**Background**

We rent out automation to small moulding and press shops. They ask for a small four-axis, parallel-link palletizing arm that takes parts from a machine and stacks them. Each unit moves to a new customer every few months, is set up by two people and is often jogged into its limits by beginners. The control box is a separate project.

**Goals**

- Carry 3 kg, gripper included, and keep it level throughout the movement.
- Reach at least 620 mm from the base axis. At 500 mm out, serve flange heights from 100 to 540 mm above the bench.
- Swing through at least 270 degrees at the base, and turn the load to any heading.
- Run at 180 deg/s on the base and arm axes and 360 deg/s at the tool.
- Return to a taught place within 1 mm either way.
- Survive running into any limit of the base or arm axes at full speed with full load.
- Hold the load when the supply fails.
- Let our workshop change the cables across the base axis without lifting the arm off.

**Constraints**

- 200 arms a year for five years, at no more than €4,000 each to make, without the control box.
- At most 28 kg, for a two-person lift.
- At most 380 mm wide across the body with the arm pointing straight ahead, to pass machine side doors.
- Bench: four M10 bolts on a 180 mm square.
- Tool: ISO 9409-1-31.5-4-M5.
- Supply: single-phase 230 V through the control box, and one 4 mm air line to the wrist.
- Indoor use in dust and release-agent mist, without washdown.
- A fence keeps people away from the moving arm, but motors and their transmissions must still need a key to get at.

The designer's answer:

**What 3 kg asks of the shoulder**

I start with the links, because they set every torque. The shoulder sits 100 mm ahead of the base axis and 388 mm above the bench. The upper arm is 250 mm, the forearm 280 mm, and the tool hangs 86 mm ahead of the wrist pivot. I keep the elbow between 35 and 150 degrees, since near straight the linkage loses its leverage. At 150 degrees the two links span 512 mm, so the reach is 100 + 512 + 86 = 698 mm. With the upper arm leaning up to 80 degrees forward and the forearm drooping up to 80 below level, the flange covers heights from 80 to 604 mm at 500 mm out.

Two parallelograms keep the wrist level. Their short sides are 97 and 92 mm, joined by a C-shaped rocker at the elbow, so no motor is spent on levelling.

The forearm's motor could sit at the elbow. That saves a crank and a rod, but puts about 2.5 kg of motor and gearbox there. The upper arm now lifts about 6.5 kg, counting payload, wrist, forearm and its own share: 6.5 x 9.81 x 0.246 = 16 N m. With the motor at the elbow it would be 22. I leave the motor at the shoulder and drive the forearm's 46 mm tail through an equal crank. The forearm then needs 5.2 x 9.81 x 0.28 = 14 N m.

**Two drives across 380 mm**

Each arm axis gets a 400 W servo and a 60 mm planetary gearbox. In line, gearbox, adapter and motor would end 62 + 73 + 32 + 120 = 287 mm from the middle, making the body 574 mm wide. So each motor lies across the rear of the turret, and a 15 mm toothed belt runs from 20 to 30 teeth into a 35:1 gearbox. Over the belt guards the body is 328 mm wide.

| Axis | Needed | Rated / peak | Speed available at 3,000 rpm |
|---|---|---|---|
| Base | acceleration only | 25 / 60 N m | 360 deg/s |
| Upper arm | 16 N m | 30 / 60 N m | 343 deg/s |
| Forearm | 14 N m | 25 / 50 N m | 343 deg/s |
| Tool | 1.3 N m | 2.5 / 7 N m | 900 deg/s |

The tool's figure is a 3 kg, 200 mm box brought to 360 deg/s in 0.1 s. The motors could give more, so the drives' currents are limited to these torques.

The forearm's peak is set lower for the sake of its drive rod. At 150 degrees the crank's lever halves, and the rod carries 50 / (0.046 x 0.5) = 2.2 kN. A notch lets it pass the output hub, which leaves a 13 x 6 mm section 10 mm off the line of force: 28 MPa of pull and 129 of bending. In 7075 that leaves a factor of about three against yield. Running into the hook (below) asks more: 3.5 kN at 38 mm, less the motor's 50 N m, leaves the rod 83 N m, which is 3.1 kN at 35 degrees and a factor of about two. The crank's other stop and fatigue must be worked out before release.

**Play, and what it costs**

One arcminute at the base is 0.2 mm at full reach. Strain-wave gears would be tighter, but a 1 mm tolerance doesn't need them and €4,000 doesn't like them. Ordinary helical planetary gearboxes will do if their play stays under 1 / 0.2 = 5 arcminutes and nothing behind them adds to it. Many have more, so the parts list must still set that limit. A key with 0.02 mm of play at 7 mm radius would move the tool 2 mm, so the base gearbox has a smooth shaft in a keyless locking bush, rated 95 N m against the 60 N m peak. The arm axes keep keys with set screws, because the load's weight holds the play to one side over most of the travel. It changes side when the upper arm passes upright, which can shift the tool 0.02 / 7 x 250 = 0.7 mm. That stays open: if the set screws don't hold the key, this hub needs a locking bush too.

The base motor stands in the column under its 50:1 gearbox and ends 4 mm above the base plate's spigot. A sealed crossed-roller ring carries the turret.

**Running into the ends**

Polyurethane buffers meet the base and arm axes 2 degrees past their working ranges, and others guard the elbow. The base is the hard case. I estimate 13 J at full reach and speed. The motor adds 60 N m through 9 degrees, another 9 J. Over 8 mm of buffer that makes a peak of 5.5 kN. A dog on the hub carries the two buffers, and they meet one wedge on a fixed ring at 152 degrees each way.

For the forearm, a finger on the crank meets a hook at about 3.5 kN. Left to itself, the gearbox's shaft would take that, so a pedestal beside the finger bears the crank and leads most of it into the turret floor.

The upper arm meets its buffers at up to 4.4 kN, more than that pedestal was built for, and the other gearbox's shaft would have to lead it into the near support. So the spacer between this gearbox and its hub is hardened and ground, and runs in a plain bush pressed into the support. The two share 7 mm of width: 4,400 / (25 x 7) = 25 MPa, which a PTFE-lined steel bush bears easily.

**Milled links, moulded covers**

At 200 a year, cast links would need patterns and would still visit the mill for every bearing seat. I mill them: 7075 for the arms, crank, rocker and drive rod, 6061 for the supports and levelling rods. The arms are open channels that also hold the cables. When the base brakes, about 110 N acts sideways at the tool. With the upper arm upright and the forearm level, that twists the upper arm with 40 N m. Its 38 mm waist keeps a 15 mm floor under the pocket and gives about 0.005 rad, or nearly 2 mm at the tool, until the arm settles. A floor of 8 mm would give more than five times that.

The column is turned from 6061 tube and weighs about 2.5 kg. In steel it would be 7.2 kg, and the arm would pass 28 kg. Shafts and pins are turned from 42CrMo4, hardened and ground. The rear box is laser-cut and bent steel.

The covers are injection-moulded polycarbonate. Formed sheet would be cheaper to start, but here belt guard, hood and screw lugs come in one piece, and three moulds are spread over 1,000 arms. Nobody can then take a guard off and leave it off with the cover still on.

**Lines across the turning base**

The lines for the turret and wrist cross the base in one corrugated conduit, which rolls as a U between the column and the hat-shaped top plate that holds the base gearbox. Its tightest bend is 58 mm, eight diameters of the 7 mm servo cables. To change it, the workshop removes the hood and turret covers, unplugs the lines, frees the wrist's from their clips, cuts the ties and draws it up through a slot in the turret floor. At the shoulder the wrist's lines cross on the axis, so the upper arm's motion asks for no slack. They then wind round the elbow shaft.

**Order of building**

Column and base plate come first, then the base drive as one unit lowered from above, then turret floor and supports. The arm is closed at its elbow on the bench and slid between the supports, and the gearboxes are pushed into its hubs. Levelling rods and wrist bracket follow, then the arm motors with their belts, the tool's drive, the cables, the rear box and the turret covers. Most pivots run on ball bearings behind screwed caps; the drive rod's eyes have PTFE-lined bushes. Each output hub is dowelled to its link through holes reamed together, so the two are replaced as a pair.

**Check against the brief**

- Payload: 3 kg is within the rated torques; met by calculation. The parallelograms keep it level; how closely, with the play of their pivots, is to be tested.
- Reach: met, 698 mm. Heights at 500 mm out: met, 80 to 604 mm.
- Swing: met, 300 degrees. Heading: met, 180 degrees each way.
- Speeds: met by the drives' ratios.
- Return within 1 mm: to be tested. Gearbox play at the base and the upper arm's key decide it.
- Limits at full speed: to be tested. The buffer forces are estimates, and the play in the shoulder's two plain bushes lets the gearboxes' shafts bend a little before the bushes bear.
- Supply failure: both arm motors have brakes, and the upper arm asks 16 / 52.5 = 0.3 N m of its own; the parts list has yet to name a holding torque. To be tested. The brakes sit ahead of the belts, so a torn belt still lets a link down on to its buffers. At the gearbox pulley's 24 mm radius the upper arm's weight pulls 16 / 35 / 0.024 = 19 N, little for a 15 mm belt, so the brakes can stay where they are; but the manual must have the arm propped before anyone reaches under it. While the drives are live the brakes are open, and only the fence guards people from a link whose belt tears. The buyer has yet to say whether anyone jogs it from inside; if so, both links need a brake behind the belt.
- Cable change: the way out is there; to be tried on the first arm.
- Width: met, 328 mm.
- Mass: I budgeted 22 kg, and adding up the pieces gives about 24. That is over my budget but under 28; to be weighed.
- Bench: met, four 11 mm holes on a 180 mm square. Air: met, one 4 mm tube to the wrist. Tool: met, with the standard's threads, recess, dowel hole and 40 mm flange. With its own screws outside the tool's threads, on a 38 mm circle, the plate would be 48 mm across, so its three screws and its dowel sit between the tool's holes on a 30 mm circle. Supply: the motors are 220 V types, fed through the control box, so this rests on that project.
- Dust and mist: the roller ring is sealed and the ball bearings must be ordered so, but the plain bushes and the rear box's vents are open, and a 1 mm gap under the turret floor is the base's only outer seal. To be tested. Some release agents crack polycarbonate, so the covers' grade has to be checked against those in use.
- Access by key: missed in part. Belts, pulleys and motors lie under screwed covers, but the mouth for the arm leaves the arm motors' inner ends open to a hand. Fingers can reach a belt from there too: between support and motor a 24 mm gap leads straight to it, 90 mm in. A screwed wall must part motors and belts from the mouth; how it clears the crank and passes the wrist's lines has to be worked out. The model below doesn't have this wall yet, and it can't be released before it does. Crank and rods stay open behind the fence, and I have to ask the buyer whether that will do for them.
- Cost: not costed; every piece has to be priced against the €4,000 before release. Planetary gearboxes, milling without patterns and bought drives serve it.

design.py (build123d, millimetres) builds the pieces and their assembly, and ends with product, the parts list, where each made piece names the folder of its shop programs. Its other words: bodies: what moves as one, the first standing still; joins: how the copies of a body hold; joints: a tree, each at 0 in the pose drawn; stops: copies that meet at the end of a range; loops: pins that close a linkage; couples: gears, screws, belts and cables; cables: drawn only; order: each copy with the way it comes from, and how far; show: about six seconds of the product at work; stands: false if it is held, hung or bolted down; mounted: what a wall, door or bench holds; carries: the load of its use; yearly: how many are made in a year; spec: the ratings, loads, sizes and flows of such a product; drives: what moves each axis; tools: tool points with their payload; unit: two parts of one bought reducer or screw; tolerances: datums, sizes and fits that matter, by piece. Part 1 of 4:

FILE: design.py
"""Four-axis parallel-link palletizing arm, 3 kg payload."""
import math

from build123d import *


# ---------------------------------------------------------------- axes and links
SHOULDER = (-100, 388)              # x and z of J2 and J3
UPPER_L, UPPER_ANGLE = 250, 143     # angles count from +x toward +z
FORE_L, FORE_ANGLE = 280, 232
TAIL_L = 46                         # tail of the forearm, and the crank
REAR_LINK = (-61, 76)               # short side of the rear parallelogram: forward, up
FRONT_LINK = (34, 86)               # short side of the front parallelogram: forward, up
TOOL_REACH = 86                     # J4 from the wrist pivot
J1_RANGE = 150                      # to each side
UPPER_RANGE, FORE_RANGE, ELBOW_RANGE = (75, 170), (170, 260), (35, 150)     # the links' angles, and the one between them
STOP_PAST = 2                       # J1, J2 and J3 meet their buffers this far past their ranges, the elbow half as far

# ---------------------------------------------------------------- fits and fasteners
LEAD = 0.5                          # lead-in chamfer
SLIP, PRESS, PIN_PRESS, RING_PRESS = 0.02, 0.02, 0.03, 0.01      # on diameter: reamed holes, dowels, ground pins, bearing rings
PILOT_PLAY, NOSE_L = 0.06, 2        # comes off every spigot; how far a short one stands out
END_GAP = 0.2                       # a shaft ends this far inside the stack that its screw clamps
PITCH = {2.5: 0.45, 3: 0.5, 4: 0.7, 5: 0.8, 6: 1.0}
CORE = {2.5: 2.05, 3: 2.5, 4: 3.3, 5: 4.2, 6: 5.0}
CLEAR = {2.5: 2.9, 3: 3.4, 4: 4.5, 5: 5.5, 6: 6.6}
CBORE = {2.5: 4.9, 3: 6.5, 4: 8, 5: 10, 6: 11}
RIBBED = {3: (3.2, 5.5, 0.45), 4: (4.3, 7, 0.5), 5: (5.3, 9, 0.6), 6: (6.4, 10, 0.7)}       # ribbed lock washers, pressed flat: bore, outside, thickness
DOWEL_D, SMALL_DOWEL_D = 5, 4
# ball bearings: bore, outside, width, inner ring's outside
B608, B6901, B6902, B6805 = (8, 22, 7, 12.5), (12, 24, 6, 15.8), (15, 28, 7, 19.2), (25, 37, 7, 28.8)
SLEW = (80, 120, 16, 99.5)          # crossed-roller ring
# polyurethane buffers: diameter, height, thread and length of the stud. They are 90 Shore A (32 MPa), the hard ones 95 (65 MPa)
BASE_BUFFER, ARM_BUFFER, ELBOW_BUFFER = (20, 15, 6, 6), (20, 10, 6, 6), (15, 10, 4, 6)

# ---------------------------------------------------------------- bought drives
FRAME, FRAME_PILOT, FRAME_PCD = 60, 50, 70      # 60 mm servo and gearbox flange
SHAFT_D, KEY_W, KEY_TOP, KEYWAY_TOP = 14, 5, 9, 9.3     # DIN 6885 key; the tops count from the axis
MOTOR_L, BRAKE_MOTOR_L, MOTOR_FLANGE = 95, 120, 8
GEAR_FLANGE, GEAR_FLANGE_T, GEAR_L, GEAR_ADAPTER, GEAR_SHAFT_L, GEAR_COLLAR_L = 62, 8, 73, 32, 35, 5
SMALL_FRAME, SMALL_PILOT, SMALL_PCD, SMALL_MOTOR_L, SMALL_SHAFT_D, SMALL_KEY_TOP = 40, 30, 46, 62, 8, 5.2
WRIST_GEAR_D, WRIST_GEAR_L, WRIST_GEAR_PILOT, WRIST_GEAR_PCD = 42, 54, 26, 34
TOOL_SHAFT_D, TOOL_SHAFT_L, TOOL_KEY_W, TOOL_KEY_TOP, TOOL_KEYWAY_TOP = 10, 36, 3, 6.2, 6.4
SLEEVE_KEYWAY_W = TOOL_KEY_W + 0.06             # DIN 6885 sliding fit; two set screws clamp the key
LOCK_D, LOCK_L, LOCK_PCD = 28, 22, 21           # J1's keyless locking bush
J1_RATIO, ARM_RATIO, J4_RATIO = 50, 35, 20
BELT_PITCH, BELT_W, BELT_T, BELT_SPAN, BELT_SLOPE = 5, 15, 1.7, 114.7, 24.5     # HTD 355-5M-15
MOTOR_TEETH, GEAR_TEETH = 20, 30
PULLEY_Y, PULLEY_W = 140, 20

# ---------------------------------------------------------------- base and column
BASE_W, BASE_T, BASE_R, BENCH_PITCH, BENCH_HOLE = 205, 10, 10, 180, 11
COLUMN_D, COLUMN_H = 200, 274
COLUMN_BORE, COLUMN_RELIEF, COLUMN_MOUTH = 174, 188, 193
COLUMN_FOOT, LEDGE_Z, LEDGE_H = 22, 118, 20
FOOT_PCD, LEDGE_PCD, LEDGE_BORE = 188, 176, 168                 # a slim chuck reaches the ledge's threads beside the wall
BRIM_SINK = 1.5                                                 # keeps the heads of the ledge's screws under the conduit
WINDOW_W, WINDOW_H, WINDOW_R, WINDOW_Z = 76, 48, 8.5, (50, 120)     # fingers reach J1's plug through one, the harness through the other
TOP_T, TOP_BOSS_D, TOP_BOSS_H, TOP_RECESS_D, TOP_WEB_Z, TOP_WEB_T = 6, 140, 124, 128, 88, 8
SLEW_Z, SLEW_OUTER_LIP, SLEW_INNER_LIP = 107, 111, 91           # the shoulders of an RB8016
CLAMP_GAP = 0.3                     # left under each clamp ring, so that its screws squeeze the bearing
CLAMP_T, OUTER_PCD, HUB_PCD, HUB_PILOT, HUB_NOSE = 7, 130, 64, 40, 13
DOG_T, DOG_H, DOG_R, DOG_SCREW_R, DOG_BUFFER_R, WEDGE_H = 14, 22, (28, 61), 35, 51, 31      # J1's stop
CLAMP_BORE, GUARD_T, WEDGE_R, HUB_FLAT = 96, 2, 3.2, 40         # the wall round that stop, and the room inside it
CONDUIT_D, BUNDLE_D, CABLE_R = 21.2, 16, 83.2                   # NW 17 conduit, and the lines in it
CABLE_SLOT_W, CABLE_SLOT_ARC = 22, (-16, -5)                    # the conduit passes this slot in the floor
TIE_ANGLES, TIE_PITCH, TIE_HOLE, TIE_STRAP = (8, 15, 24), 14, 5.5, (3.6, 1)     # at each end one tie grips the lines, and two the conduit
SADDLE_W, SADDLE_H, SADDLE_SCREW_Y, SADDLE_SCREW_Z = 124, 150, 15, (12, 85)
SADDLE_SIDE_X, SADDLE_SIDE_Z = 91, (28, 66, 104)
BOX_L, BOX_H, BOX_T, BOX_R, BOX_TOP_HOLE, BOX_TOP_HOLE_D = 99, 146, 1.2, 10, (84, 36), 8
POST_W, POST_L, POST_Z, POST_SCREW_X = 10, 96, (51, 87), 25     # posts inside the box
SOCKET_D, AIR_D = 16, 12
SOCKETS = [(-22, 112), (22, 112), (-22, 76), (22, 76), (0, 44)]     # y and z on the panel: J2, J3, J4, J1, signals
AIR_PORT, EARTH_STUD, SADDLE_EARTH, FLOOR_EARTH = (-38, 36), (38, 36), (0, 12), (62, 42)
HOOD_EARTH, STUD_D = (40, 0), 4                                                                 # a flush stud in the hood's roof
VENT, VENT_PITCH, VENT_COUNT, VENT_Z = (4, 14), 8, 11, (16, 132)
HOME_R, HOME_Y, HOME_Z, HOME_FACE, HOME_TAB_FACE = 107, 4, 267, 112, 104
HOME_BLOCK, HOME_TAB, HOME_SCREW_Y = (-10, 16, 12.5), (-16, 0, 10), (-4.5, -11.5)   # from y, to y, height
HOME_ANGLE, HOME_TARGET, HOME_GAP = 190, (4, 14, 1), 1          # the sensor in the floor; its steel target: diameter, length, how far it stands out

# ---------------------------------------------------------------- turret
FLOOR_Z, FLOOR_T, FLOOR_R, FLOOR_FRONT, FLOOR_HALF = 297, 12, 105, -138, 82
WING_FRONT, WING_REAR, WING_HALF = -42, 54, 154
SUPPORT_Y, SUPPORT_T, SUPPORT_H, SUPPORT_FRONT, SUPPORT_REAR = 50, 12, 136, -34, 50
FOOT_W, FOOT_T, FOOT_REAR, FOOT_SCREW_X, FOOT_SCREW_Y = 18, 8, 45, (-29, -10, 10, 40), 39.5
GUSSET_X, GUSSET_T, GUSSET_H = (-20, 0, 20), 5, {-1: 46, 1: 57}     # by side: -1 near, +1 far; the near ones clear the arm's heel
SUPPORT_DOWEL_X = (-22, 40)                                     # from the shoulder
LUG_T, LUG_R, LUG_FOOT, LUG_SCREW_X, LUG_DOWEL_X = 10, 13, 17, (4, 42), (16, 30)  # x from the shoulder
MOUNT_Y, MOUNT_T, MOUNT_W, MOUNT_FOOT, MOUNT_FOOT_T = 129, 8, 62, (113, 150), 10  # the foot: from y, to y
MOUNT_SCREW_X, MOUNT_SCREW_Y, MOUNT_TRAVEL = 21, (121, 143), 6  # slots that tension the belt
TENSION_X, TENSION_Y, TENSION_SIZE, TENSION_PITCH = -34, 124, (8, 26, 10), 16
HUB_D, HUB_T, HUB_SPIGOT_L, HUB_SCREW_PCD, HUB_NOSE_D = 40, 14, 11, 33, 22  # output hubs
DRIVE_DOWEL_D, DRIVE_DOWEL_PCD = 3, 32
HUB_BUSH = (25, 28, 8)              # bears the upper arm in the near support: bore, outside, length
SENSOR_BOARD, SENSOR_HOLES, SENSOR_Z = (12, 40), (15, 29), 26
SENSOR_X, SENSOR_GAP = {-1: -29, 1: 36}, {-1: 5, 1: 25}
LINK_BOARD, LINK_HOLES, LINK_X, BOARD_T, STANDOFF_H = (50, 64), (42, 56), 46, 1.6, 8
MAGNET, ARM_MAGNET_X, CRANK_MAGNET_X = (6, 3), 26, 34
HALL_Y = SENSOR_BOARD[1] - 1.8      # the Hall switch stands at the board's upper edge and faces the magnet
# the stops of J2 and J3; x and z count from the shoulder, with each link as it stands at its stop
HEEL_L, HEEL_FACE, HEEL_IN, BACK_BUFFER_X, BACK_PAD_T = 48, 6, 30, 43, 7
HEEL_BUFFER_X, J2_BUFFER_Y = FOOT_SCREW_X[-1], -FOOT_SCREW_Y      # a key reaches the foot's last screw through this buffer's hole
FINGER_X, FINGER_W, FINGER_ROOT, FINGER_Y, CRANK_L = (22, 52), 20, 35, -2, 58
CRANK_BUSH, JOURNAL_BORE, PEDESTAL_Y = (18, 20, 10), 10.5, -10  # bush: bore, outside, length; the pedestal's near face
PEDESTAL_EYE_D, PEDESTAL_LEG, PEDESTAL_FOOT, PEDESTAL_SCREW_X = 30, (22, 7), (56, 10), 22       # leg: width, thickness; foot: length, height
STOP_X, STOP_T, STOP_R, STOP_TOP, STOP_SCREW_X = (42, 71), 20, 55, 38, (49, 64)
STOP_LEDGE, HOOK_BUFFER, LEDGE_BUFFER = (46, 65, 20), (38, 2), (54, 23.5)       # from x, to x, height; the buffers: x and y
STOP_CLIP, STOP_CLIP_ANGLE = (56, -66), 130                     # where the wrist's lines are gripped, and where they head

# ---------------------------------------------------------------- covers
WALL, SEAM, DRAFT, WRIST_DRAFT = 2.5, 0.3, 1, 0.6               # the walls lean by their draft
SKIRT_H, DECK_H, WING_H, HOOD_H = 18, 126, 137, 151             # above the turret floor
COVER_HALF, GEARBOX_FRONT, GEARBOX_BOTTOM, HOOD_REAR, HOOD_R = 141, -135, 54, 11, 26
MOUTH_HALF, MOUTH_REAR = 51, -16
COVER_BOSSES, INSERT_D, INSERT_L = [(-130, 74), (-35, 147), (47, 147)], 4, 4
BELT_COVER_H, BELT_COVER_R, BELT_COVER_FOOT = 23, (32, 24.5), 27       # radii: gearbox end, motor end; where it stands on the skirt
WRIST_COVER, WRIST_COVER_H, WRIST_CROWN, WRIST_CAP = (60, 66), 116, (6, 7.5), (44, 3)      # crown: height, inset
WRIST_CHAMFER, WRIST_COVER_R = 8, 3.5                           # the upright corners of cover and shelf; the cover's are blended
WRIST_BOSS, WRIST_POST_L = (20, 25.5), 110
WRIST_PLUG_Z, WRIST_PLUG = 104, (14, 13, 10)                    # J4's angled plug: width, length under its socket, height

# ---------------------------------------------------------------- arms
CHEEK_IN, CHEEK_OUT, UPPER_BOSS, UPPER_BACK, UPPER_HALF = 38, 47, 23, 7, 19
UPPER_FLARES, UPPER_THROATS, UPPER_RIBS = (37, 62, 162, 190), (59, 184), (63, 144)  # places along the arm
ARM_WALL, RIB_T, UPPER_SINK, FORE_SINK = 3, 8, 2, 3.5
UPPER_POCKET, FORE_POCKET = 15, 15                              # depths: the floors under them carry the twist
GRIP_D, GRIP_LIP, GRIP_SQUEEZE = 12, 1, 0.5                     # the clips' rubber inserts
LINES = ((5, 2.6), (4, -2.9))                                   # diameter and lane of J4's cable and of the air tube
FOLD_X, FOLD_Y, FOLD_WEB, EAR_BUFFER_X = 61, 18, (52, 8), 46    # where the elbow's buffers meet the forearm; web: from, thickness
FOLD_ROOM, FOLD_LEDGE, THROAT_WAY_W = (52, 10.5), (173, 188), 18        # the throat under them: width, depth; from, to
ELBOW_LUG_X, ELBOW_LUG_H = (182, 205), 15                       # carries the buffer for the near ear
CLIP, CLIP_R, CLIP_PITCH = (7, 24, 2), 1.5, 18                  # cable clips on the ribs
FORK_IN, FORK_OUT, FORE_BOSS, FORE_BACK, FORE_HALF, EAR_R = 23, 30, 22, 6, 15, 11
EAR_IN, EAR_RAMP = 18, (30, 39)                                 # the ears thicken inward toward their tips
FORE_FLARES, FORE_THROATS, FORE_SLOPES, FORE_GROOVE = (50, 72, 226, 243), (64, 244), (70, 236), (80, 222, 12, 1)  # groove: from, to, width, depth
WRIST_FORK_IN, WRIST_FORK_OUT, FORE_RIBS, FORE_MOUTH = 24, 32, (68, 218), 25       # the channel ends in an open mouth of this depth
LIP_T, FORK_PLAY, CAP_GAP = 0.8, 0.2, 0.2       # a fork bearing's shoulder; room at each cheek and under each cap
SPACER_SEAT_D, SPACER_COLLAR_D, SLEEVE_SEAT_D = 19, 22, 14      # pressed into the forearm and the front rod
ROCKER_T, ROCKER_CENTRE, ROCKER_R, ROCKER_W, ROCKER_HUB, ROCKER_EYES = 12, (-12, 55), 53, 18, 21, (8, 15.5)
ROCKER_GROOVES, GROOVE_W, GROOVE_DEPTH = [(-44, 20), (48, 134)], 6, 1  # from angle, to angle
ROD_W, ROD_T, ROD_Y, EYE_D, EYE_T, PLAIN_EYE_D, ROD_NOTCH = 14, 7, 7, 38, 12, 30, (52, 3, 22)  # notch: from the end, depth, radius
PUSH_W, PUSH_T, PUSH_Y = 16, 6, 31.5
PUSH_NOTCH, PUSH_SWELL = (43, 11.5, 24), (8.5, 60)  # notch: from the crank's eye, depth, radius; the swell behind it: height, radius
EYE_BUSH, EYE_FLANGE, BUSH_PLAY = (8, 10, 7.5), (15, 1), 0.04   # the drive rod's bushes: bore, outside, length; flange
CRANK_Y, CRANK_T, CRANK_EYE_R, CRANK_TOP = 13, 10, 11, 29
CRANK_BOSS = (45, 26, 28)                                       # round the hub's screws: diameter; where it runs out into the flanks, its width there
STUB_D, CRANK_STUB_D, STUB_L, STUB_COLLAR_D = 8, 10, 9, 12      # the pressed end of a rod pin and of the crank pin
TAIL_HEAD, TAIL_NEAR_D, TAIL_NECK_D, TAIL_FAR_D = (14, 2), 12, 11.8, 11     # head: diameter, thickness
TAIL_END = -5                                                   # the tail pin ends behind the near ear, short of the rear rod
PLUG_PRESS = 0.04                                               # on diameter: the tail plug is only turned
# caps: outside, height, screw circle, bearing
ELBOW_CAP, WRIST_PIVOT_CAP, ROD_CAP = (43, 6.5, 35, B6902), (38, 6, 31, B6901), (34, 6, 27.5, B608)
CAP_SPIGOT, CAP_SINK, CAP_ROOF, RETAINER_T = 1, 3, 1.5, 2.5

# ---------------------------------------------------------------- wrist
BRACKET_HALF, BRACKET_IN, BRACKET_FRONT, BRACKET_BACK, BRACKET_BOTTOM = 23, 15, 50, 25, -24
BRACKET_HUB, BRACKET_TOP_R, BRACKET_EYE_OUT, BRACKET_RIM, BRACKET_WEB, BRACKET_RIB = 20, 17.5, 24, 3, 4, (57, 63)
BRACKET_WAY, BRACKET_WAY_W, BRACKET_CORE, BRACKET_AIR_X = (-5, 50), 18, 10, 40      # cable way: from y, to y; what stays round the shaft; air port
SHELF_TOP, SHELF_T, SHELF_SCREW, SHELF_DOWEL, SHELF_FRONT_HOLES = -9, 12, 8, 15.5, 9
SLEEVE_D, SLEEVE_L, SET_SCREW_Z, SLEEVE_ANGLE = 50, 29, (7, 19), 245
COLLAR_D, COLLAR_L, COLLAR_NECK, COLLAR_SLOT, COLLAR_PIN = 54, 23, (44, 2.5), (30, 10.5), (3, 16)   # neck: diameter, length; slot: angle, depth
COLLAR_SCREW_Z, COLLAR_SCREW_ANGLE = 4.5, 20                    # four set screws; the angle counts from the slot
SPIGOT_D, SPIGOT_L, SLEEVE_BORE, SPIGOT_GROOVE = 38, 10.5, 15, (4.2, 34)    # the collar's seat on the sleeve; groove: width, diameter
TOOL_D, TOOL_T, TOOL_PCD, TOOL_PILOT, TOOL_SCREW_PCD = 40, 6, 31.5, 20, 30      # outside, bolt circle and recess of ISO 9409-1-31.5-4-M5


# ================================================================ helpers
X, Y, Z = Vector(1, 0, 0), Vector(0, 1, 0), Vector(0, 0, 1)
UP, DOWN = (Align.CENTER, Align.CENTER, Align.MIN), (Align.CENTER, Align.CENTER, Align.MAX)
FLIP = Rot(180, 0, 0)
SIDES = (-1, 1)


def polar(r, angle, about=(0, 0)):
    return about[0] + r * math.cos(math.radians(angle)), about[1] + r * math.sin(math.radians(angle))


def facing(point, normal, x_dir=None):
    """A place whose z points along normal: out of a hole, or from a screw's tip to its head."""
    return Plane(point, x_dir=x_dir, z_dir=normal).location


def ring(d, count, start=0, z=0):
    return [Pos(*polar(d / 2, start + 360 * k / count), z) for k in range(count)]


def link(point, angle):
    """A link's frame: x along the link, z along the joint axes (+y of the robot)."""
    c, s = polar(1, angle)
    return facing((point[0], 0, point[1]), Y, (c, 0, s))


def outward(x, y, z, side):
    """A place on a link's face at side * z, looking away from the middle plane."""
    return Pos(x, y, side * z) * (FLIP if side < 0 else Pos())


def on_link_at(angle, *corners):
    """Corners that are given by x and z about a link's pivot while it stands at an angle, in the link's own frame."""
    c, s = polar(1, angle)
    return [(x * c + z * s, x * s - z * c, *r) for x, z, *r in corners]


def outline(*corners):
    """A polygon through (x, y) or (x, y, corner radius)."""
    face = Face(Wire.make_polygon([c[:2] for c in corners]))
    for x, y, *radius in corners:
        if radius:
            face = face.fillet_2d(radius[0], [face.vertices().sort_by_distance((x, y, 0))[0]])
    return face if face.normal_at().Z > 0 else -face


def mirrored(*corners):
    """Corners of one half, followed by their images across x."""
    return [*corners, *[(x, -y, *r) for x, y, *r in reversed(corners)]]


def section(*corners):
    """The half section of a turned piece through (radius, z) or (radius, z, chamfer), in the XZ plane."""
    points = []
    for before, (r, z, *size), after in zip(corners[-1:] + corners[:-1], corners, corners[1:] + corners[:1]):
        here = Vector(r, z)
        points += [here + (Vector(*p[:2]) - here).normalized() * size[0] for p in (before, after)] if size else [here]
    return Plane.XZ * Face(Wire.make_polygon(points))


def belt_line(a, ra, b, rb):
    """The area that a taut band encloses round two circles."""
    angle = math.degrees(math.atan2(b[1] - a[1], b[0] - a[0]))
    lean = math.degrees(math.acos((ra - rb) / math.dist(a, b)))
    p, q, r, s = polar(ra, angle + lean, a), polar(ra, angle - lean, a), polar(rb, angle - lean, b), polar(rb, angle + lean, b)
    return Face(Wire([Edge.make_three_point_arc(p, polar(-ra, angle, a), q), Edge.make_line(q, r),
                      Edge.make_three_point_arc(r, polar(rb, angle, b), s), Edge.make_line(s, p)]))


def tangent_from(point, centre, r, turn):
    """Where a line from point touches a circle; turn (1 or -1) picks the side."""
    angle = math.degrees(math.atan2(point[1] - centre[1], point[0] - centre[0]))
    return polar(r, angle + turn * math.degrees(math.acos(r / math.dist(point, centre))), centre)


def inside_corners(sketch):
    """The sharp inside corners of a sketch, which a cutter leaves round."""
    face = sketch.faces()[0]
    return [v for v in face.vertices() if sum(face.is_inside(Vector(v) + Vector(polar(0.3, 7 + 10 * k))) for k in range(36)) > 19]


def arc_slot(r, width, start, end, about=(0, 0)):
    SlotArc(Edge.make_three_point_arc(*[polar(r, a, about) for a in (start, (start + end) / 2, end)]), width)


def hole(d, depth, lead=0):
    Cylinder(d / 2, depth, align=DOWN, mode=Mode.SUBTRACT)
    if lead:
        Cone(d / 2, d / 2 + lead, lead, align=DOWN, mode=Mode.SUBTRACT)


def tapped(size, depth, through=False):
    """A thread at its major diameter; a blind one is drilled three pitches deeper."""
    hole(size, depth)
    if not through:
        hole(CORE[size], depth + 3 * PITCH[size])


def counterbored(size, sink, depth):
    hole(CBORE[size], sink)
    hole(CLEAR[size], depth)


def keyway(width, top, start, length):
    with Locations((0, 0, start)):
        Box(top, width, length, align=(Align.MIN, Align.CENTER, Align.MIN), mode=Mode.SUBTRACT)


def key(width, top, start, length):
    with Locations((0, 0, start)):
        Box(top, width - SLIP, length, align=(Align.MIN, Align.CENTER, Align.MIN))


# ================================================================ places that follow from the sizes
ELBOW = polar(UPPER_L, UPPER_ANGLE, SHOULDER)
WRIST = polar(FORE_L, FORE_ANGLE, ELBOW)
CRANK_PIN, TAIL_PIN = polar(-TAIL_L, FORE_ANGLE, SHOULDER), polar(-TAIL_L, FORE_ANGLE, ELBOW)
LUG_PIN, REAR_PIN = [(x - REAR_LINK[0], z + REAR_LINK[1]) for x, z in (SHOULDER, ELBOW)]
FRONT_PIN, TOP_PIN = [(x - FRONT_LINK[0], z + FRONT_LINK[1]) for x, z in (ELBOW, WRIST)]
MOTOR_AXIS = polar(BELT_SPAN, -BELT_SLOPE, SHOULDER)
AXIS_H, MOTOR_H = SHOULDER[1] - FLOOR_Z, MOTOR_AXIS[1] - FLOOR_Z
SUPPORT_OUT, SUPPORT_MID = SUPPORT_Y + SUPPORT_T, SUPPORT_Y + SUPPORT_T / 2
SADDLE_BACK, POST_Y = BASE_W / 2, SADDLE_W / 2 - BOX_T - POST_W / 2
HOME_X = -math.sqrt(HOME_R ** 2 - HOME_Y ** 2)
HUB_H = FLOOR_Z - FLOOR_T - (BASE_T + LEDGE_Z + SLEW_Z)         # from the bearing's underside to the floor's
FAR_HUB_Y = CRANK_Y + CRANK_T + HUB_T
SHELF_MID = SHELF_TOP - SHELF_T / 2
UPPER_STOPS, CRANK_STOPS = [(low - STOP_PAST - turn, high + STOP_PAST - turn) for (low, high), turn in ((UPPER_RANGE, 0), (FORE_RANGE, 180))]
ELBOW_STOPS = (ELBOW_RANGE[0] - STOP_PAST / 2, ELBOW_RANGE[1] + STOP_PAST / 2)

# hole patterns that two pieces share
FOOT_HOLES, LEDGE_HOLES, OUTER_HOLES, OUTER_DOWELS = ring(FOOT_PCD, 8, 22.5), ring(LEDGE_PCD, 10)[1:], ring(OUTER_PCD, 8, 22.5), ring(OUTER_PCD, 4, 45)
FLOOR_HOLES, INNER_HOLES, HUB_DOWEL = ring(HUB_PCD, 6, 30), ring(HUB_PCD, 6), Pos(HUB_PCD / 2, 0)
FRAME_HOLES, HUB_HOLES = ring(FRAME_PCD, 4, 45), ring(HUB_SCREW_PCD, 6, 30)
TIES = [Rot(0, 0, angle) * Pos(CABLE_R, 0) for angle in TIE_ANGLES]
TIE_HOLES = [tie * Pos(i * TIE_PITCH / 2, 0) for tie in TIES for i in SIDES]
DRIVE_DOWELS = ring(DRIVE_DOWEL_PCD, 6)[1:]     # carry the torque from a hub into its link; the set screw takes the sixth place
ARM_DOWELS = [outward(0, 0, CHEEK_OUT, -1) * Rot(0, 0, 90) * h for h in DRIVE_DOWELS]
CRANK_DOWELS = [Pos(0, 0, CRANK_Y) * Rot(0, 0, 180) * h * FLIP for h in DRIVE_DOWELS]
SMALL_HOLES, WRIST_GEAR_HOLES, TOOL_HOLES = ring(SMALL_PCD, 4, 45), ring(WRIST_GEAR_PCD, 4, 45), ring(TOOL_SCREW_PCD, 4)[1:]     # the tool's dowel takes the fourth place
SADDLE_HOLES = [facing((SADDLE_BACK, s * SADDLE_SCREW_Y, z), X) for s in SIDES for z in SADDLE_SCREW_Z]
COLUMN_EARTH = facing((SADDLE_BACK, *SADDLE_EARTH), X, Z)
SADDLE_SIDE_HOLES = [facing((SADDLE_SIDE_X, s * SADDLE_W / 2, z), Y * s) for s in SIDES for z in SADDLE_SIDE_Z]
POSTS = [(s * POST_Y, z) for s in SIDES for z in POST_Z]
PEDESTAL_HOLES = [Pos(s * PEDESTAL_SCREW_X, PEDESTAL_Y + CRANK_BUSH[2] / 2) for s in SIDES]
TOOL_DOWEL = Pos(*polar(TOOL_SCREW_PCD / 2, 22.5))
WRIST_BOSSES = [Pos(i * WRIST_BOSS[0], k * WRIST_BOSS[1]) for i in SIDES for k in SIDES]
LINK_POSTS = [Pos(i * LINK_HOLES[0] / 2, k * LINK_HOLES[1] / 2) for i in SIDES for k in SIDES]
CRANK_MAGNET_LEAN = math.degrees(math.asin((HUB_D / 2 - CRANK_EYE_R) / TAIL_L))
CRANK_MAGNET = Rot(0, 0, -CRANK_MAGNET_LEAN) * facing((CRANK_MAGNET_X, HUB_D / 2, CRANK_Y + CRANK_T / 2), Y)
ARM_MAGNET = facing((ARM_MAGNET_X, -UPPER_BOSS, -(CHEEK_IN + CHEEK_OUT) / 2), -Y)


def seat_for(bearing):
    """M7: the outer ring is pressed in lightly."""
    return bearing[1] - RING_PRESS


def seat_depth(bearing):
    """From a fork's outer face to the shoulder that its bearing stops on."""
    return bearing[2] + CAP_SPIGOT + CAP_GAP


def fork_seat(bearing, cap):
    hole(seat_for(bearing), seat_depth(bearing), LEAD)
    hole(bearing[1] - 3, seat_depth(bearing) + LIP_T)
    with Locations(*cap_holes(cap)):
        tapped(2.5, seat_depth(bearing) + LIP_T, through=True)


def clip_loop(d):
    """The middle of a P-clip's loop, from the foot of its screw; the line runs along y."""
    return d / 2 + 5, 0, d / 2 + 1.5


def cap_holes(cap):
    return ring(cap[2], 4, 20)


UPPER_CLIPS = [facing((x, UPPER_SINK - UPPER_BOSS, 0), -Y, X) for x in UPPER_RIBS]
FORE_CLIPS = [facing((x, FORE_SINK - FORE_BOSS, 0), -Y, X) for x in FORE_RIBS]


# ================================================================ base
def make_base_plate():
    with BuildPart() as p:
        with BuildSketch():
            RectangleRounded(BASE_W, BASE_W, BASE_R)
        extrude(amount=BASE_T)
        with Locations((0, 0, BASE_T)):
            Cylinder((COLUMN_BORE - PILOT_PLAY) / 2, NOSE_L, align=UP)       # spigot for the column
            with GridLocations(BENCH_PITCH, BENCH_PITCH, 2, 2):
                hole(BENCH_HOLE, BASE_T, LEAD)                          # M10 bench bolts
        with Locations(*[h * FLIP for h in FOOT_HOLES]):
            counterbored(5, 5.5, BASE_T)
    return p.part


COLUMN_WALL = [(COLUMN_BORE / 2, COLUMN_FOOT), (COLUMN_RELIEF / 2, COLUMN_FOOT), (COLUMN_RELIEF / 2, LEDGE_Z - LEDGE_H), (LEDGE_BORE / 2, LEDGE_Z - LEDGE_H)]
HOME_HOLES = [facing((-HOME_TAB_FACE, y, HOME_Z - BASE_T - HOME_TAB[2] / 2), -X) for y in HOME_SCREW_Y]


def make_column():
    r = COLUMN_D / 2
    with BuildPart() as p:
        revolve(section((r, 0, LEAD), (COLUMN_BORE / 2, 0, 1), *COLUMN_WALL, (LEDGE_BORE / 2, LEDGE_Z),
                        (COLUMN_MOUTH / 2, LEDGE_Z), (COLUMN_MOUTH / 2, COLUMN_H, LEAD), (r, COLUMN_H, LEAD)), Axis.Z)
        with BuildSketch(Plane.YZ):
            with Locations(*[(0, z) for z in WINDOW_Z]):
                RectangleRounded(WINDOW_W, WINDOW_H, WINDOW_R)
        extrude(amount=r, mode=Mode.SUBTRACT)
        with Locations(*[h * FLIP for h in FOOT_HOLES]):
            tapped(5, 13.5)
        with Locations(*[Pos(0, 0, LEDGE_Z) * h for h in LEDGE_HOLES]):
            tapped(4, 13)
        with Locations(*SADDLE_HOLES, COLUMN_EARTH):
            tapped(4, 20, through=True)
        with Locations(*HOME_HOLES):
            tapped(3, 12, through=True)
    return p.part


def make_top_plate():
    """A tall hat round the J1 drive: the harness rolls on its brim, between its wall and the column's."""
    web, seat = TOP_WEB_Z + TOP_WEB_T, SLEW[1] / 2
    rim = COLUMN_MOUTH / 2 - PILOT_PLAY
    with BuildPart() as p:
        revolve(section((TOP_RECESS_D / 2, 0, LEAD), (rim, 0, 1), (rim, TOP_T, LEAD), (TOP_BOSS_D / 2, TOP_T, 1.5), (TOP_BOSS_D / 2, TOP_BOSS_H, LEAD),
                        (seat, TOP_BOSS_H, LEAD), (seat, SLEW_Z), (SLEW_OUTER_LIP / 2, SLEW_Z), (SLEW_OUTER_LIP / 2, web), (FRAME_PILOT / 2, web),
                        (FRAME_PILOT / 2, TOP_WEB_Z, LEAD), (TOP_RECESS_D / 2, TOP_WEB_Z)), Axis.Z)
        with Locations(*[Pos(0, 0, TOP_T) * h for h in LEDGE_HOLES]):
            counterbored(4, BRIM_SINK, TOP_T)
        with Locations(*[h * FLIP for h in TIE_HOLES]):
            hole(TIE_HOLE, TOP_T)
        with Locations(*[Pos(0, 0, web) * h for h in FRAME_HOLES]):
            tapped(5, TOP_WEB_T, through=True)
        with Locations((0, 0, TOP_BOSS_H)):
            with Locations(*OUTER_HOLES):
                tapped(4, 11)
            with Locations(*OUTER_DOWELS):
                hole(SMALL_DOWEL_D + SLIP, 11)
    return p.part


def clamp_ring_blank(height):
    spigot, drop = (SLEW[1] - PILOT_PLAY) / 2, SLEW_Z + SLEW[2] - TOP_BOSS_H - CLAMP_GAP
    with BuildPart() as p:
        revolve(section((CLAMP_BORE / 2, 0), (SLEW_OUTER_LIP / 2, 0), (SLEW_OUTER_LIP / 2, drop), (spigot, drop, 0.3), (spigot, 0), (TOP_BOSS_D / 2, 0, 0.3),
                        (TOP_BOSS_D / 2, height, LEAD), (CLAMP_BORE / 2, height)), Axis.Z)
    return p.part


def make_outer_clamp_ring():
    """The wedge on it is J1's stop: each of its flanks meets one of the dog's buffers squarely. Its wall carries the hat's face on up to the
    turret floor: it keeps the conduit out of the stop, and spreads the wedge's load round the ring."""
    flank = 180 - J1_RANGE - STOP_PAST
    apex = ((DOG_T / 2 + BASE_BUFFER[1]) / math.sin(math.radians(flank)), 0)
    blank = clamp_ring_blank(WEDGE_H)
    with BuildPart() as p:
        add(blank)
        with BuildSketch(Plane.XY.offset(CLAMP_T)) as room:
            Circle(TOP_BOSS_D / 2 - GUARD_T)
            add(outline(apex, *mirrored(polar(DOG_R[0], flank, apex))), mode=Mode.SUBTRACT)
            fillet(room.vertices().group_by(Axis.X)[-1], WEDGE_R)
            with Locations(*OUTER_HOLES):
                Circle(CBORE[4] / 2)        # lets the screws' heads past the wall
        extrude(amount=WEDGE_H, mode=Mode.SUBTRACT)
        with Locations((0, 0, CLAMP_T)):
            with Locations(*OUTER_HOLES):
                hole(CBORE[4] - 0.5, 4)
                hole(CLEAR[4], CLAMP_T)
            with Locations(*OUTER_DOWELS):
                hole(SMALL_DOWEL_D - PRESS, CLAMP_T)
    return p.part


def make_inner_clamp_ring():
    with BuildPart() as p:
        revolve(section((HUB_PILOT / 2, 0, LEAD), (SLEW_INNER_LIP / 2, 0, LEAD), (SLEW_INNER_LIP / 2, CLAMP_T, LEAD), (HUB_PILOT / 2, CLAMP_T, LEAD)), Axis.Z)
        with Locations(*[Pos(0, 0, CLAMP_T) * h for h in INNER_HOLES]):
            counterbored(4, 4, CLAMP_T)
    return p.part


HUB_PILOT_L, LOCK_Z = 4, TOP_WEB_Z + GEAR_SHAFT_L - LOCK_L - SLEW_Z      # the locking bush ends with the shaft
DOG_Z = HUB_H - 1 - DOG_H


def make_base_hub():
    """A locking bush grips it and the gearbox's smooth shaft without play; it is tightened from above, through the bore."""
    pilot, seat, top = (HUB_PILOT - PILOT_PLAY) / 2, LOCK_D / 2, HUB_H + HUB_PILOT_L
    with BuildPart() as p:
        revolve(section((seat - 3, -HUB_NOSE, LEAD), (pilot, -HUB_NOSE, LEAD), (pilot, CLAMP_GAP), (SLEW[0] / 2, CLAMP_GAP, LEAD), (SLEW[0] / 2, SLEW[2]),
                        (SLEW_INNER_LIP / 2, SLEW[2]), (SLEW_INNER_LIP / 2, HUB_H, LEAD), (pilot, HUB_H), (pilot, top, LEAD), (seat + 2, top, LEAD),
                        (seat + 2, LOCK_Z + LOCK_L + 3), (seat, LOCK_Z + LOCK_L), (seat, LOCK_Z), (seat - 3, LOCK_Z)), Axis.Z)
        with BuildSketch(Plane.XY.offset(DOG_Z)):
            SlotCenterPoint((-DOG_R[1], 0), (-DOG_R[0], 0), DOG_T + PILOT_PLAY)
            with Locations((-HUB_FLAT, 0)):
                Rectangle(DOG_T, SLEW_INNER_LIP, align=(Align.MAX, Align.CENTER))       # clears the dog's buffers
        extrude(amount=HUB_H - DOG_Z, mode=Mode.SUBTRACT)
        with Locations((-DOG_SCREW_R, 0, DOG_Z)):
            tapped(5, 10)
        with Locations(*[Pos(0, 0, CLAMP_GAP) * h * FLIP for h in INNER_HOLES]):
            tapped(4, 11)
        with Locations((0, 0, HUB_H)):
            with Locations(*FLOOR_HOLES):
                tapped(6, 13)
            with Locations(HUB_DOWEL):
                hole(DOWEL_D - PRESS, 11)
    return p.part


DOG_BUFFERS = [facing((-DOG_BUFFER_R, s * DOG_T / 2, DOG_H / 2), Y * s) for s in SIDES]


def make_stop_dog():
    """Lies in the hub's slot, with a buffer on each side. 180 deg/s with 3 kg at full reach is 13 J; with the drive's 60 N m
    behind it, a buffer gives about 8 mm at 5.5 kN."""
    with BuildPart() as p:
        with Locations((-DOG_R[0], 0)):
            Box(DOG_R[1] - DOG_R[0], DOG_T, DOG_H, align=(Align.MAX, Align.CENTER, Align.MIN))
        with Locations((-DOG_SCREW_R, 0, DOG_H)):
            counterbored(5, 5.5, DOG_H)
        with Locations(DOG_BUFFERS[0]):
            tapped(BASE_BUFFER[2], DOG_T, through=True)
    return p.part


def make_saddle_plate():
    with BuildPart() as p:
        with BuildSketch():
            with Locations((SADDLE_BACK, 0)):
                Rectangle(30, SADDLE_W, align=(Align.MAX, Align.CENTER))
            Circle(COLUMN_D / 2, mode=Mode.SUBTRACT)
        extrude(amount=SADDLE_H)
        with BuildSketch(Plane.YZ):
            with Locations(*[(0, z) for z in WINDOW_Z]):
                RectangleRounded(WINDOW_W, WINDOW_H, WINDOW_R)
        extrude(amount=SADDLE_BACK, mode=Mode.SUBTRACT)
        with Locations(*SADDLE_HOLES, COLUMN_EARTH):
            hole(CLEAR[4], 10)
        with Locations(*[facing((SADDLE_BACK - 30, y, z), -X) for y, z in POSTS]):
            counterbored(4, 22, 30)
        with Locations(*SADDLE_SIDE_HOLES):
            tapped(4, 6)
    return p.part


POST_ENDS, POST_SIDE = [facing((0, 0, 0), -X), facing((POST_L, 0, 0), X)], Pos(POST_SCREW_X, 0, POST_W / 2)


def make_box_post():
    with BuildPart() as p:
        Box(POST_L, POST_W, POST_W, align=(Align.MIN, Align.CENTER, Align.CENTER))
        with Locations(*POST_ENDS):
            tapped(4, 10)
        with Locations(POST_SIDE):
            tapped(3, POST_W, through=True)
    return p.part


def make_box_hood():
    half = SADDLE_W / 2
    with BuildPart() as p:
        with BuildSketch(Plane.YZ):
            add(outline((-half, 0), (half, 0), (half, BOX_H, BOX_R + BOX_T), (-half, BOX_H, BOX_R + BOX_T)))
            inner, top = half - BOX_T, BOX_H - BOX_T
            add(outline((-inner, 0), (inner, 0), (inner, top, BOX_R), (-inner, top, BOX_R)), mode=Mode.SUBTRACT)
        extrude(amount=BOX_L)
        with Locations(*[facing((POST_SCREW_X, s * half, z), Y * s) for s in SIDES for z in POST_Z]):
            hole(CLEAR[3], BOX_T)
        with Locations((*BOX_TOP_HOLE, BOX_H)):
            hole(BOX_TOP_HOLE_D, BOX_T)
        with Locations((*HOOD_EARTH, BOX_H)):
            hole(STUD_D, BOX_T)
    return p.part


PANEL_W, PANEL_H, PANEL_GAP = SADDLE_W - 2 * BOX_T - 0.6, BOX_H - BOX_T - 0.3, 0.5
PANEL_HOLES = [*[(at, SOCKET_D + 0.3) for at in SOCKETS], (AIR_PORT, AIR_D + 0.3), (EARTH_STUD, CLEAR[4]), *[(at, CLEAR[4]) for at in POSTS]]
STANDOFF_D = 4.2
VENTS = [((k - (VENT_COUNT - 1) / 2) * VENT_PITCH, z) for k in range(VENT_COUNT) for z in VENT_Z]


def make_socket_panel():
    back = POST_L + BOX_T
    with BuildPart() as p:
        with BuildSketch(Plane.XZ):
            add(outline((PANEL_GAP, 0), (back, 0, 2 * BOX_T), (back, PANEL_H), (POST_L, PANEL_H), (POST_L, BOX_T, BOX_T), (PANEL_GAP, BOX_T)))
        extrude(amount=PANEL_W / 2, both=True)
        fillet(p.edges().filter_by(Axis.X).group_by(Axis.Z)[-1], BOX_R)
        for (y, z), d in PANEL_HOLES:
            with Locations(facing((back, y, z), X)):
                hole(d, BOX_T)
        with BuildSketch(Plane.YZ.offset(POST_L)):
            with Locations(*VENTS):
                SlotOverall(VENT[1], VENT[0], rotation=90)
        extrude(amount=BOX_T, mode=Mode.SUBTRACT)
        with Locations(*[Pos(LINK_X, 0, BOX_T) * h for h in LINK_POSTS]):
            hole(STANDOFF_D, BOX_T)
    return p.part


HOME_SET_SCREW = facing((-HOME_FACE, HOME_Y, HOME_BLOCK[2] / 2), -X)


def make_home_bracket():
    (y0, y1, high), (t0, t1, low) = HOME_BLOCK, HOME_TAB
    with BuildPart() as p:
        with BuildSketch(Plane.YZ.offset(-HOME_TAB_FACE)):
            add(outline((t0, -low), (t1, -low), (t1, 0), (y1, 0), (y1, high), (y0, high), (y0, 0), (t0, 0)))
        extrude(amount=8)
        with Locations((-HOME_FACE, y0, 0)):
            Box(HOME_FACE - HOME_TAB_FACE, y1 - y0, high, align=Align.MIN)
        Cylinder(COLUMN_D / 2, 40, mode=Mode.SUBTRACT)
        with Locations(*[Pos(0, 0, BASE_T - HOME_Z) * h for h in HOME_HOLES]):
            hole(CLEAR[3], 8)
        with Locations((HOME_X, HOME_Y, high)):
            hole(HOME_TARGET[0] + 0.1, high)
        with Locations(HOME_SET_SCREW):
            tapped(3, HOME_FACE + HOME_X, through=True)
    return p.part


# ================================================================ turret
def turret_plan(inset=0.0, wing=WING_HALF, nose=True, lean=0.0):
    """The turret from above: a disc over the column, a nose under the shoulder, two wings under the motors. lean: the cover's draft."""
    def lobe(front, rear, half, radii, level):
        root, tip = [inset + lean * (y - level) for y in (0, half - inset)]
        corners = mirrored((front + tip, half - inset, radii[0] - inset), (rear - tip, half - inset, radii[1] - inset))
        return outline((front + root, 0), *corners[:2], (rear - root, 0), *corners[2:])

    with BuildSketch() as plan:
        Circle(FLOOR_R - inset)
        if nose:
            add(lobe(FLOOR_FRONT, 0, FLOOR_HALF, (12, 5), MOUTH_HALF))
        add(lobe(WING_FRONT, WING_REAR, wing, (8, 5), FLOOR_R))
        fillet(inside_corners(plan.sketch_local), 7 + inset)
    return plan.sketch


FOOT_SCREWS = [(x, FOOT_SCREW_Y) for x in FOOT_SCREW_X]
MOUNT_SCREWS = [(i * MOUNT_SCREW_X, y) for i in SIDES for y in MOUNT_SCREW_Y]
TENSION_SCREWS = [(TENSION_X, TENSION_Y + i * TENSION_PITCH / 2) for i in SIDES]
MOUNT_SINK = 6.5

def make_turret_floor():
    with BuildPart() as p:
        extrude(turret_plan(), -FLOOR_T)
        hole(HUB_PILOT, FLOOR_T)
        chamfer(p.edges().filter_by(GeomType.CIRCLE).filter_by(lambda e: abs(e.radius - HUB_PILOT / 2) < 0.01).sort_by(Axis.Z)[0], LEAD)
        with BuildSketch():
            arc_slot(CABLE_R, CABLE_SLOT_W, *CABLE_SLOT_ARC)
            with Locations(*[(MOTOR_AXIS[0] + x, s * y) for x, y in MOUNT_SCREWS for s in SIDES]):
                SlotCenterToCenter(MOUNT_TRAVEL, CLEAR[5])
        extrude(amount=-FLOOR_T, mode=Mode.SUBTRACT)
        with BuildSketch(Plane.XY.offset(-FLOOR_T)):
            with Locations(*[(MOTOR_AXIS[0] + x, s * y) for x, y in MOUNT_SCREWS for s in SIDES]):
                SlotCenterToCenter(MOUNT_TRAVEL, 11)
        extrude(amount=MOUNT_SINK, mode=Mode.SUBTRACT)
        with BuildSketch():
            with Locations(*TIES):
                SlotCenterToCenter(TIE_PITCH, TIE_HOLE + 1.5)
        extrude(amount=TOP_T - FLOOR_T, mode=Mode.SUBTRACT)
        with Locations(*TIE_HOLES):
            hole(TIE_HOLE, FLOOR_T)
        with Locations(*FLOOR_HOLES):
            counterbored(6, 6.5, FLOOR_T)
        with Locations(HUB_DOWEL):
            hole(DOWEL_D + SLIP, FLOOR_T)
        with Locations(*[(SHOULDER[0] + x, s * y) for x, y in FOOT_SCREWS for s in SIDES]):
            tapped(5, FLOOR_T, through=True)
        with Locations(*[(SHOULDER[0] + x, s * SUPPORT_MID) for x in SUPPORT_DOWEL_X for s in SIDES]):
            hole(DOWEL_D - PRESS, FLOOR_T)
        with Locations(*[Pos(SHOULDER[0], 0) * h for h in PEDESTAL_HOLES]):
            tapped(5, FLOOR_T, through=True)
        with Locations(FLOOR_EARTH):
            tapped(4, FLOOR_T, through=True)
        with Locations(polar(HOME_R, HOME_ANGLE)):
            hole(CLEAR[5], FLOOR_T)
        with Locations(*[Pos(SHOULDER[0] + x, 0, -FLOOR_T) * FLIP for x in STOP_SCREW_X]):
            counterbored(6, 6.5, FLOOR_T)
        with Locations(*[Pos(x, s * y, -FLOOR_T) * FLIP for x, y in COVER_BOSSES + TENSION_SCREWS for s in SIDES]):
            counterbored(3, 4, FLOOR_T)
    return p.part


LEANING_BACK = link((0, AXIS_H), UPPER_STOPS[0])
J2_BUFFERS = [LEANING_BACK * facing((BACK_BUFFER_X, UPPER_BACK + ARM_BUFFER[1], J2_BUFFER_Y), -Y),
              Pos(HEEL_BUFFER_X, J2_BUFFER_Y, AXIS_H + HEEL_FACE + ARM_BUFFER[1]) * FLIP]


def side_support(side):
    """Wall, foot and three gussets; the origin lies on the floor under the shoulder. A boss on the near one carries J2's buffers."""
    toe = SUPPORT_Y - FOOT_W
    with BuildPart() as p:
        with BuildSketch(Plane.XZ.offset(-side * SUPPORT_Y)):
            add(outline((SUPPORT_FRONT, 0), (SUPPORT_REAR, 0), (SUPPORT_REAR, SUPPORT_H), (SUPPORT_FRONT + 16, SUPPORT_H, 8), (SUPPORT_FRONT, SUPPORT_H - 14, 8)))
        extrude(amount=SUPPORT_T, dir=Y * side)
        with BuildSketch(Plane.XZ.offset(-side * SUPPORT_Y)) as comb:
            with Locations((SUPPORT_FRONT, 0)):
                Rectangle(FOOT_REAR - SUPPORT_FRONT, FOOT_T, align=Align.MIN)
            with Locations(*[(x, 0) for x in GUSSET_X]):
                Rectangle(GUSSET_T, GUSSET_H[side] + 10, align=(Align.CENTER, Align.MIN))
            fillet(inside_corners(comb.sketch_local), 2.6)
        extrude(amount=FOOT_W, dir=Y * -side)
        with BuildSketch(Plane.YZ):
            add(outline((side * toe, 0), (side * SUPPORT_OUT, 0), (side * SUPPORT_OUT, SUPPORT_H), (side * SUPPORT_Y, SUPPORT_H),
                        (side * SUPPORT_Y, GUSSET_H[side], 20), (side * toe, FOOT_T + 4)))
        extrude(amount=SUPPORT_REAR, both=True, mode=Mode.INTERSECT)
        with Locations(facing((0, side * SUPPORT_OUT, AXIS_H), Y * side, X)):
            hole(FRAME_PILOT, SUPPORT_T - (HUB_BUSH[2] if side < 0 else 0), LEAD)
            if side < 0:
                hole(HUB_BUSH[1], SUPPORT_T)
            with Locations(*FRAME_HOLES):
                tapped(5, SUPPORT_T, through=True)
        with Locations(*[facing((SENSOR_X[side], side * SUPPORT_OUT, SENSOR_Z + z), Y * side) for z in SENSOR_HOLES]):
            tapped(3, SUPPORT_T, through=True)
        with Locations(*[facing((SENSOR_X[-side], side * SUPPORT_OUT, SENSOR_Z + z), Y * side) for z in SENSOR_HOLES]):
            hole(CLEAR[4], SUPPORT_T)       # a driver reaches the opposite board's screws through them
        with Locations(*[Pos(x, side * y) * FLIP for x, y in FOOT_SCREWS]):
            hole(CLEAR[5], FOOT_T)
        with Locations(*[Pos(x, side * SUPPORT_MID) * FLIP for x in SUPPORT_DOWEL_X]):
            hole(DOWEL_D + SLIP, 10, 0.3)
        if side < 0:
            back, heel = J2_BUFFERS
            seat = [back.position + Plane(LEANING_BACK).x_dir * d for d in (-7.5, 9)]
            with BuildSketch(Plane.XZ.offset(SUPPORT_Y)):
                add(outline(*[(v.X, v.Z) for v in seat], (seat[1].X, SUPPORT_H), (SUPPORT_REAR, SUPPORT_H), (SUPPORT_REAR, heel.position.Z), (HEEL_BUFFER_X - 9, heel.position.Z)))
            extrude(amount=-FOOT_W)
            with Locations((HEEL_BUFFER_X, J2_BUFFER_Y, SUPPORT_H)):
                tapped(ARM_BUFFER[2], SUPPORT_H - heel.position.Z, through=True)
                hole(CLEAR[6], SUPPORT_H - heel.position.Z - 10)
            with Locations(back):
                tapped(ARM_BUFFER[2], 7.5)
            with Locations(*[(x, -SUPPORT_MID, SUPPORT_H) for x in LUG_SCREW_X]):
                tapped(5, 12.5)
            with Locations(*[(x, -SUPPORT_MID, SUPPORT_H) for x in LUG_DOWEL_X]):
                hole(SMALL_DOWEL_D - PRESS, 11)
    return p.part


def make_near_support():
    return side_support(-1)


def make_far_support():
    return side_support(1)


CRANK_FLANK = link((0, 0), CRANK_STOPS[0]) * Rot(0, 0, -CRANK_MAGNET_LEAN) * Pos(LEDGE_BUFFER[0], HUB_D / 2)
HOOK_Z, STOP_LEDGE_Z = FINGER_W / 2 + ARM_BUFFER[1], round(CRANK_FLANK.position.Z - ARM_BUFFER[1], 1)
J3_BUFFERS = [Pos(*HOOK_BUFFER, HOOK_Z) * FLIP, Pos(*LEDGE_BUFFER, STOP_LEDGE_Z)]
STOP_THREADS = [Pos(*HOOK_BUFFER, STOP_TOP), Pos(*LEDGE_BUFFER, STOP_LEDGE_Z - STOP_LEDGE[2]) * FLIP]
STOP_FEET = [Pos(x, 0, -AXIS_H) * FLIP for x in STOP_SCREW_X]
BOTH_LINES_D = sum(d for d, _ in LINES)
STOP_CLIP_SEAT = link(STOP_CLIP, STOP_CLIP_ANGLE) * outward(0, clip_loop(BOTH_LINES_D)[0], STOP_T / 2, -1) * Rot(0, 0, 90)


def make_stop_post():
    """Carries J3's buffers: the crank lands on the ledge, and its finger rises under the hook. The origin lies on the shoulder axis."""
    (front, back), (start, end, height) = STOP_X, STOP_LEDGE
    nose = HOOK_BUFFER[0] - ARM_BUFFER[0] / 2
    with BuildPart() as p:
        with BuildSketch(Plane.XZ) as profile:
            add(outline((front, -AXIS_H), (back, -AXIS_H), (back, STOP_TOP, 12), (front, STOP_TOP)))
            Circle(STOP_R, mode=Mode.SUBTRACT)
            add(outline((nose, HOOK_Z), (STOP_R, HOOK_Z), (STOP_R, STOP_TOP), (nose, STOP_TOP, 3)))
            fillet(inside_corners(profile.sketch_local), 3.5)
        extrude(amount=STOP_T / 2, both=True)
        with BuildSketch(Plane.XZ):
            add(outline((start, STOP_LEDGE_Z), (end, STOP_LEDGE_Z), (end, STOP_LEDGE_Z - height, 3), (start, STOP_LEDGE_Z - height, 3)))
        extrude(amount=-LEDGE_BUFFER[1] - ARM_BUFFER[0] / 2)
        for seat, depth in zip(STOP_THREADS, (STOP_TOP - HOOK_Z, height)):
            with Locations(seat):
                tapped(ARM_BUFFER[2], depth, through=True)
        with Locations(*STOP_FEET):
            tapped(6, 13)
        with Locations(STOP_CLIP_SEAT):
            tapped(3, 8)
    return p.part


PEDESTAL_EYE = facing((0, PEDESTAL_Y, AXIS_H), -Y)


def make_crank_pedestal():
    """Bears the crank's journal beside the finger, so that most of the hook's 3.5 kN goes into the floor, and not into the gearbox's shaft.
    It hangs on the journal until both gearboxes are in, and is then screwed down where it stands. The origin lies on the floor under the shoulder."""
    (leg_w, leg_t), (foot_l, foot_h), width = PEDESTAL_LEG, PEDESTAL_FOOT, CRANK_BUSH[2]
    with BuildPart() as p:
        with BuildSketch(Plane.XZ.offset(-PEDESTAL_Y)):
            Rectangle(foot_l, foot_h, align=(Align.CENTER, Align.MIN))
            with Locations((0, AXIS_H)):
                Circle(PEDESTAL_EYE_D / 2)
        extrude(amount=-width)
        with BuildSketch(Plane.XZ.offset(-PEDESTAL_Y)) as profile:      # thinner: the finger swings past it
            Rectangle(foot_l, foot_h, align=(Align.CENTER, Align.MIN))
            with Locations((0, AXIS_H)):
                Circle(PEDESTAL_EYE_D / 2)
                Rectangle(leg_w, AXIS_H, align=(Align.CENTER, Align.MAX))
            fillet(inside_corners(profile.sketch_local), 6.5)
        extrude(amount=-leg_t)
        with Locations(PEDESTAL_EYE):
            hole(CRANK_BUSH[1], width, 0.3)
        with Locations(*[Pos(0, 0, foot_h) * h for h in PEDESTAL_HOLES]):
            hole(CLEAR[5], foot_h)
    return p.part


LUG_EYE = facing((-REAR_LINK[0], -ROCKER_T / 2, AXIS_H + REAR_LINK[1] - SUPPORT_H), -Y)


def make_rod_lug():
    """Reaches from the top of the near support to the middle plane; the origin lies over the shoulder."""
    x, face, z = LUG_EYE.position
    front, rear, back = x - LUG_FOOT, x + LUG_FOOT, face + STUB_L
    with BuildPart() as p:
        with BuildSketch():
            add(outline((-4, -SUPPORT_OUT, 3), (x - 4, -SUPPORT_OUT, 12), (rear, -30, 20), (rear, back),
                        (front, back), (front, -30, 10), (front - 20, -SUPPORT_Y, 10), (-4, -SUPPORT_Y, 3)))
        extrude(amount=LUG_T)
        with BuildSketch(Plane.XZ.offset(-back)):
            with Locations((x, z)):
                Rectangle(2 * LUG_R, z, align=(Align.CENTER, Align.MAX))
                Circle(LUG_R)
        extrude(amount=STUB_L)
        with Locations(LUG_EYE):
            hole(STUB_D, STUB_L, 0.3)
        with Locations(*[(at, -SUPPORT_MID, LUG_T) for at in LUG_SCREW_X]):
            counterbored(5, 5, LUG_T)
        with Locations(*[(at, -SUPPORT_MID, LUG_T) for at in LUG_DOWEL_X]):
            hole(SMALL_DOWEL_D + SLIP, LUG_T)
    return p.part


def make_motor_mount():
    """A T-shaped bracket; the origin lies on the floor under the motor axis, in the middle plane."""
    half = MOUNT_W / 2
    with BuildPart() as p:
        with BuildSketch(Plane.XZ.offset(-MOUNT_Y)):
            add(outline((-half, 0), (half, 0), (half, MOTOR_H + half, 4), (-half, MOTOR_H + half, 4)))
        extrude(amount=-MOUNT_T)
        with Locations((0, sum(MOUNT_FOOT) / 2, 0)):
            Box(MOUNT_W, MOUNT_FOOT[1] - MOUNT_FOOT[0], MOUNT_FOOT_T, align=UP)
        with Locations(facing((0, MOUNT_Y, MOTOR_H), -Y, X)):
            hole(FRAME_PILOT, MOUNT_T, LEAD)
            with Locations(*FRAME_HOLES):
                tapped(5, MOUNT_T, through=True)
        with Locations(*[Pos(x, y) * FLIP for x, y in MOUNT_SCREWS]):
            tapped(5, MOUNT_FOOT_T, through=True)
    return p.part


TENSION_HOLES = [Pos(0, i * TENSION_PITCH / 2, TENSION_SIZE[2]) for i in SIDES]
TENSION_THREAD = facing((-TENSION_SIZE[0] / 2, 0, TENSION_SIZE[2] / 2), -X)


def make_tension_block():
    length, width, height = TENSION_SIZE
    with BuildPart() as p:
        Box(length, width, height, align=UP)
        with Locations(*TENSION_HOLES):
            tapped(3, height, through=True)
        with Locations(TENSION_THREAD):
            tapped(4, length, through=True)
    return p.part


HUB_SET_SCREW = facing((HUB_D / 2, 0, -HUB_T / 2), X)
HUB_END_Z = SUPPORT_OUT - GEAR_SHAFT_L - CHEEK_IN - END_GAP
SHAFT_SPACER_L = SUPPORT_OUT - GEAR_COLLAR_L - CHEEK_IN - HUB_SPIGOT_L


def make_output_hub():
    """Its spigot points to the gearbox; the nose on the other face centres the crank, or takes the end screw that locates the arm."""
    bore, nose, back = (SHAFT_D + SLIP) / 2, (HUB_NOSE_D - PILOT_PLAY) / 2, -HUB_T - NOSE_L
    spigot, well = (B6805[0] + RING_PRESS) / 2, HUB_NOSE_D / 2 - 1.2
    with BuildPart() as p:
        revolve(section((bore, HUB_END_Z), (well, HUB_END_Z), (well, back), (nose, back, 0.3), (nose, -HUB_T), (HUB_D / 2, -HUB_T, LEAD), (HUB_D / 2, 0, LEAD),
                        (spigot, 0), (spigot, HUB_SPIGOT_L, LEAD), (bore, HUB_SPIGOT_L, LEAD)), Axis.Z)
        keyway(KEY_W, KEYWAY_TOP, HUB_END_Z, HUB_SPIGOT_L - HUB_END_Z)
        with Locations(*HUB_HOLES):
            tapped(4, HUB_T, through=True)
        with Locations(*DRIVE_DOWELS):
            hole(DRIVE_DOWEL_D + SLIP, HUB_T)
        with Locations(HUB_SET_SCREW):
            tapped(4, HUB_D / 2 - KEY_TOP, through=True)
    return p.part
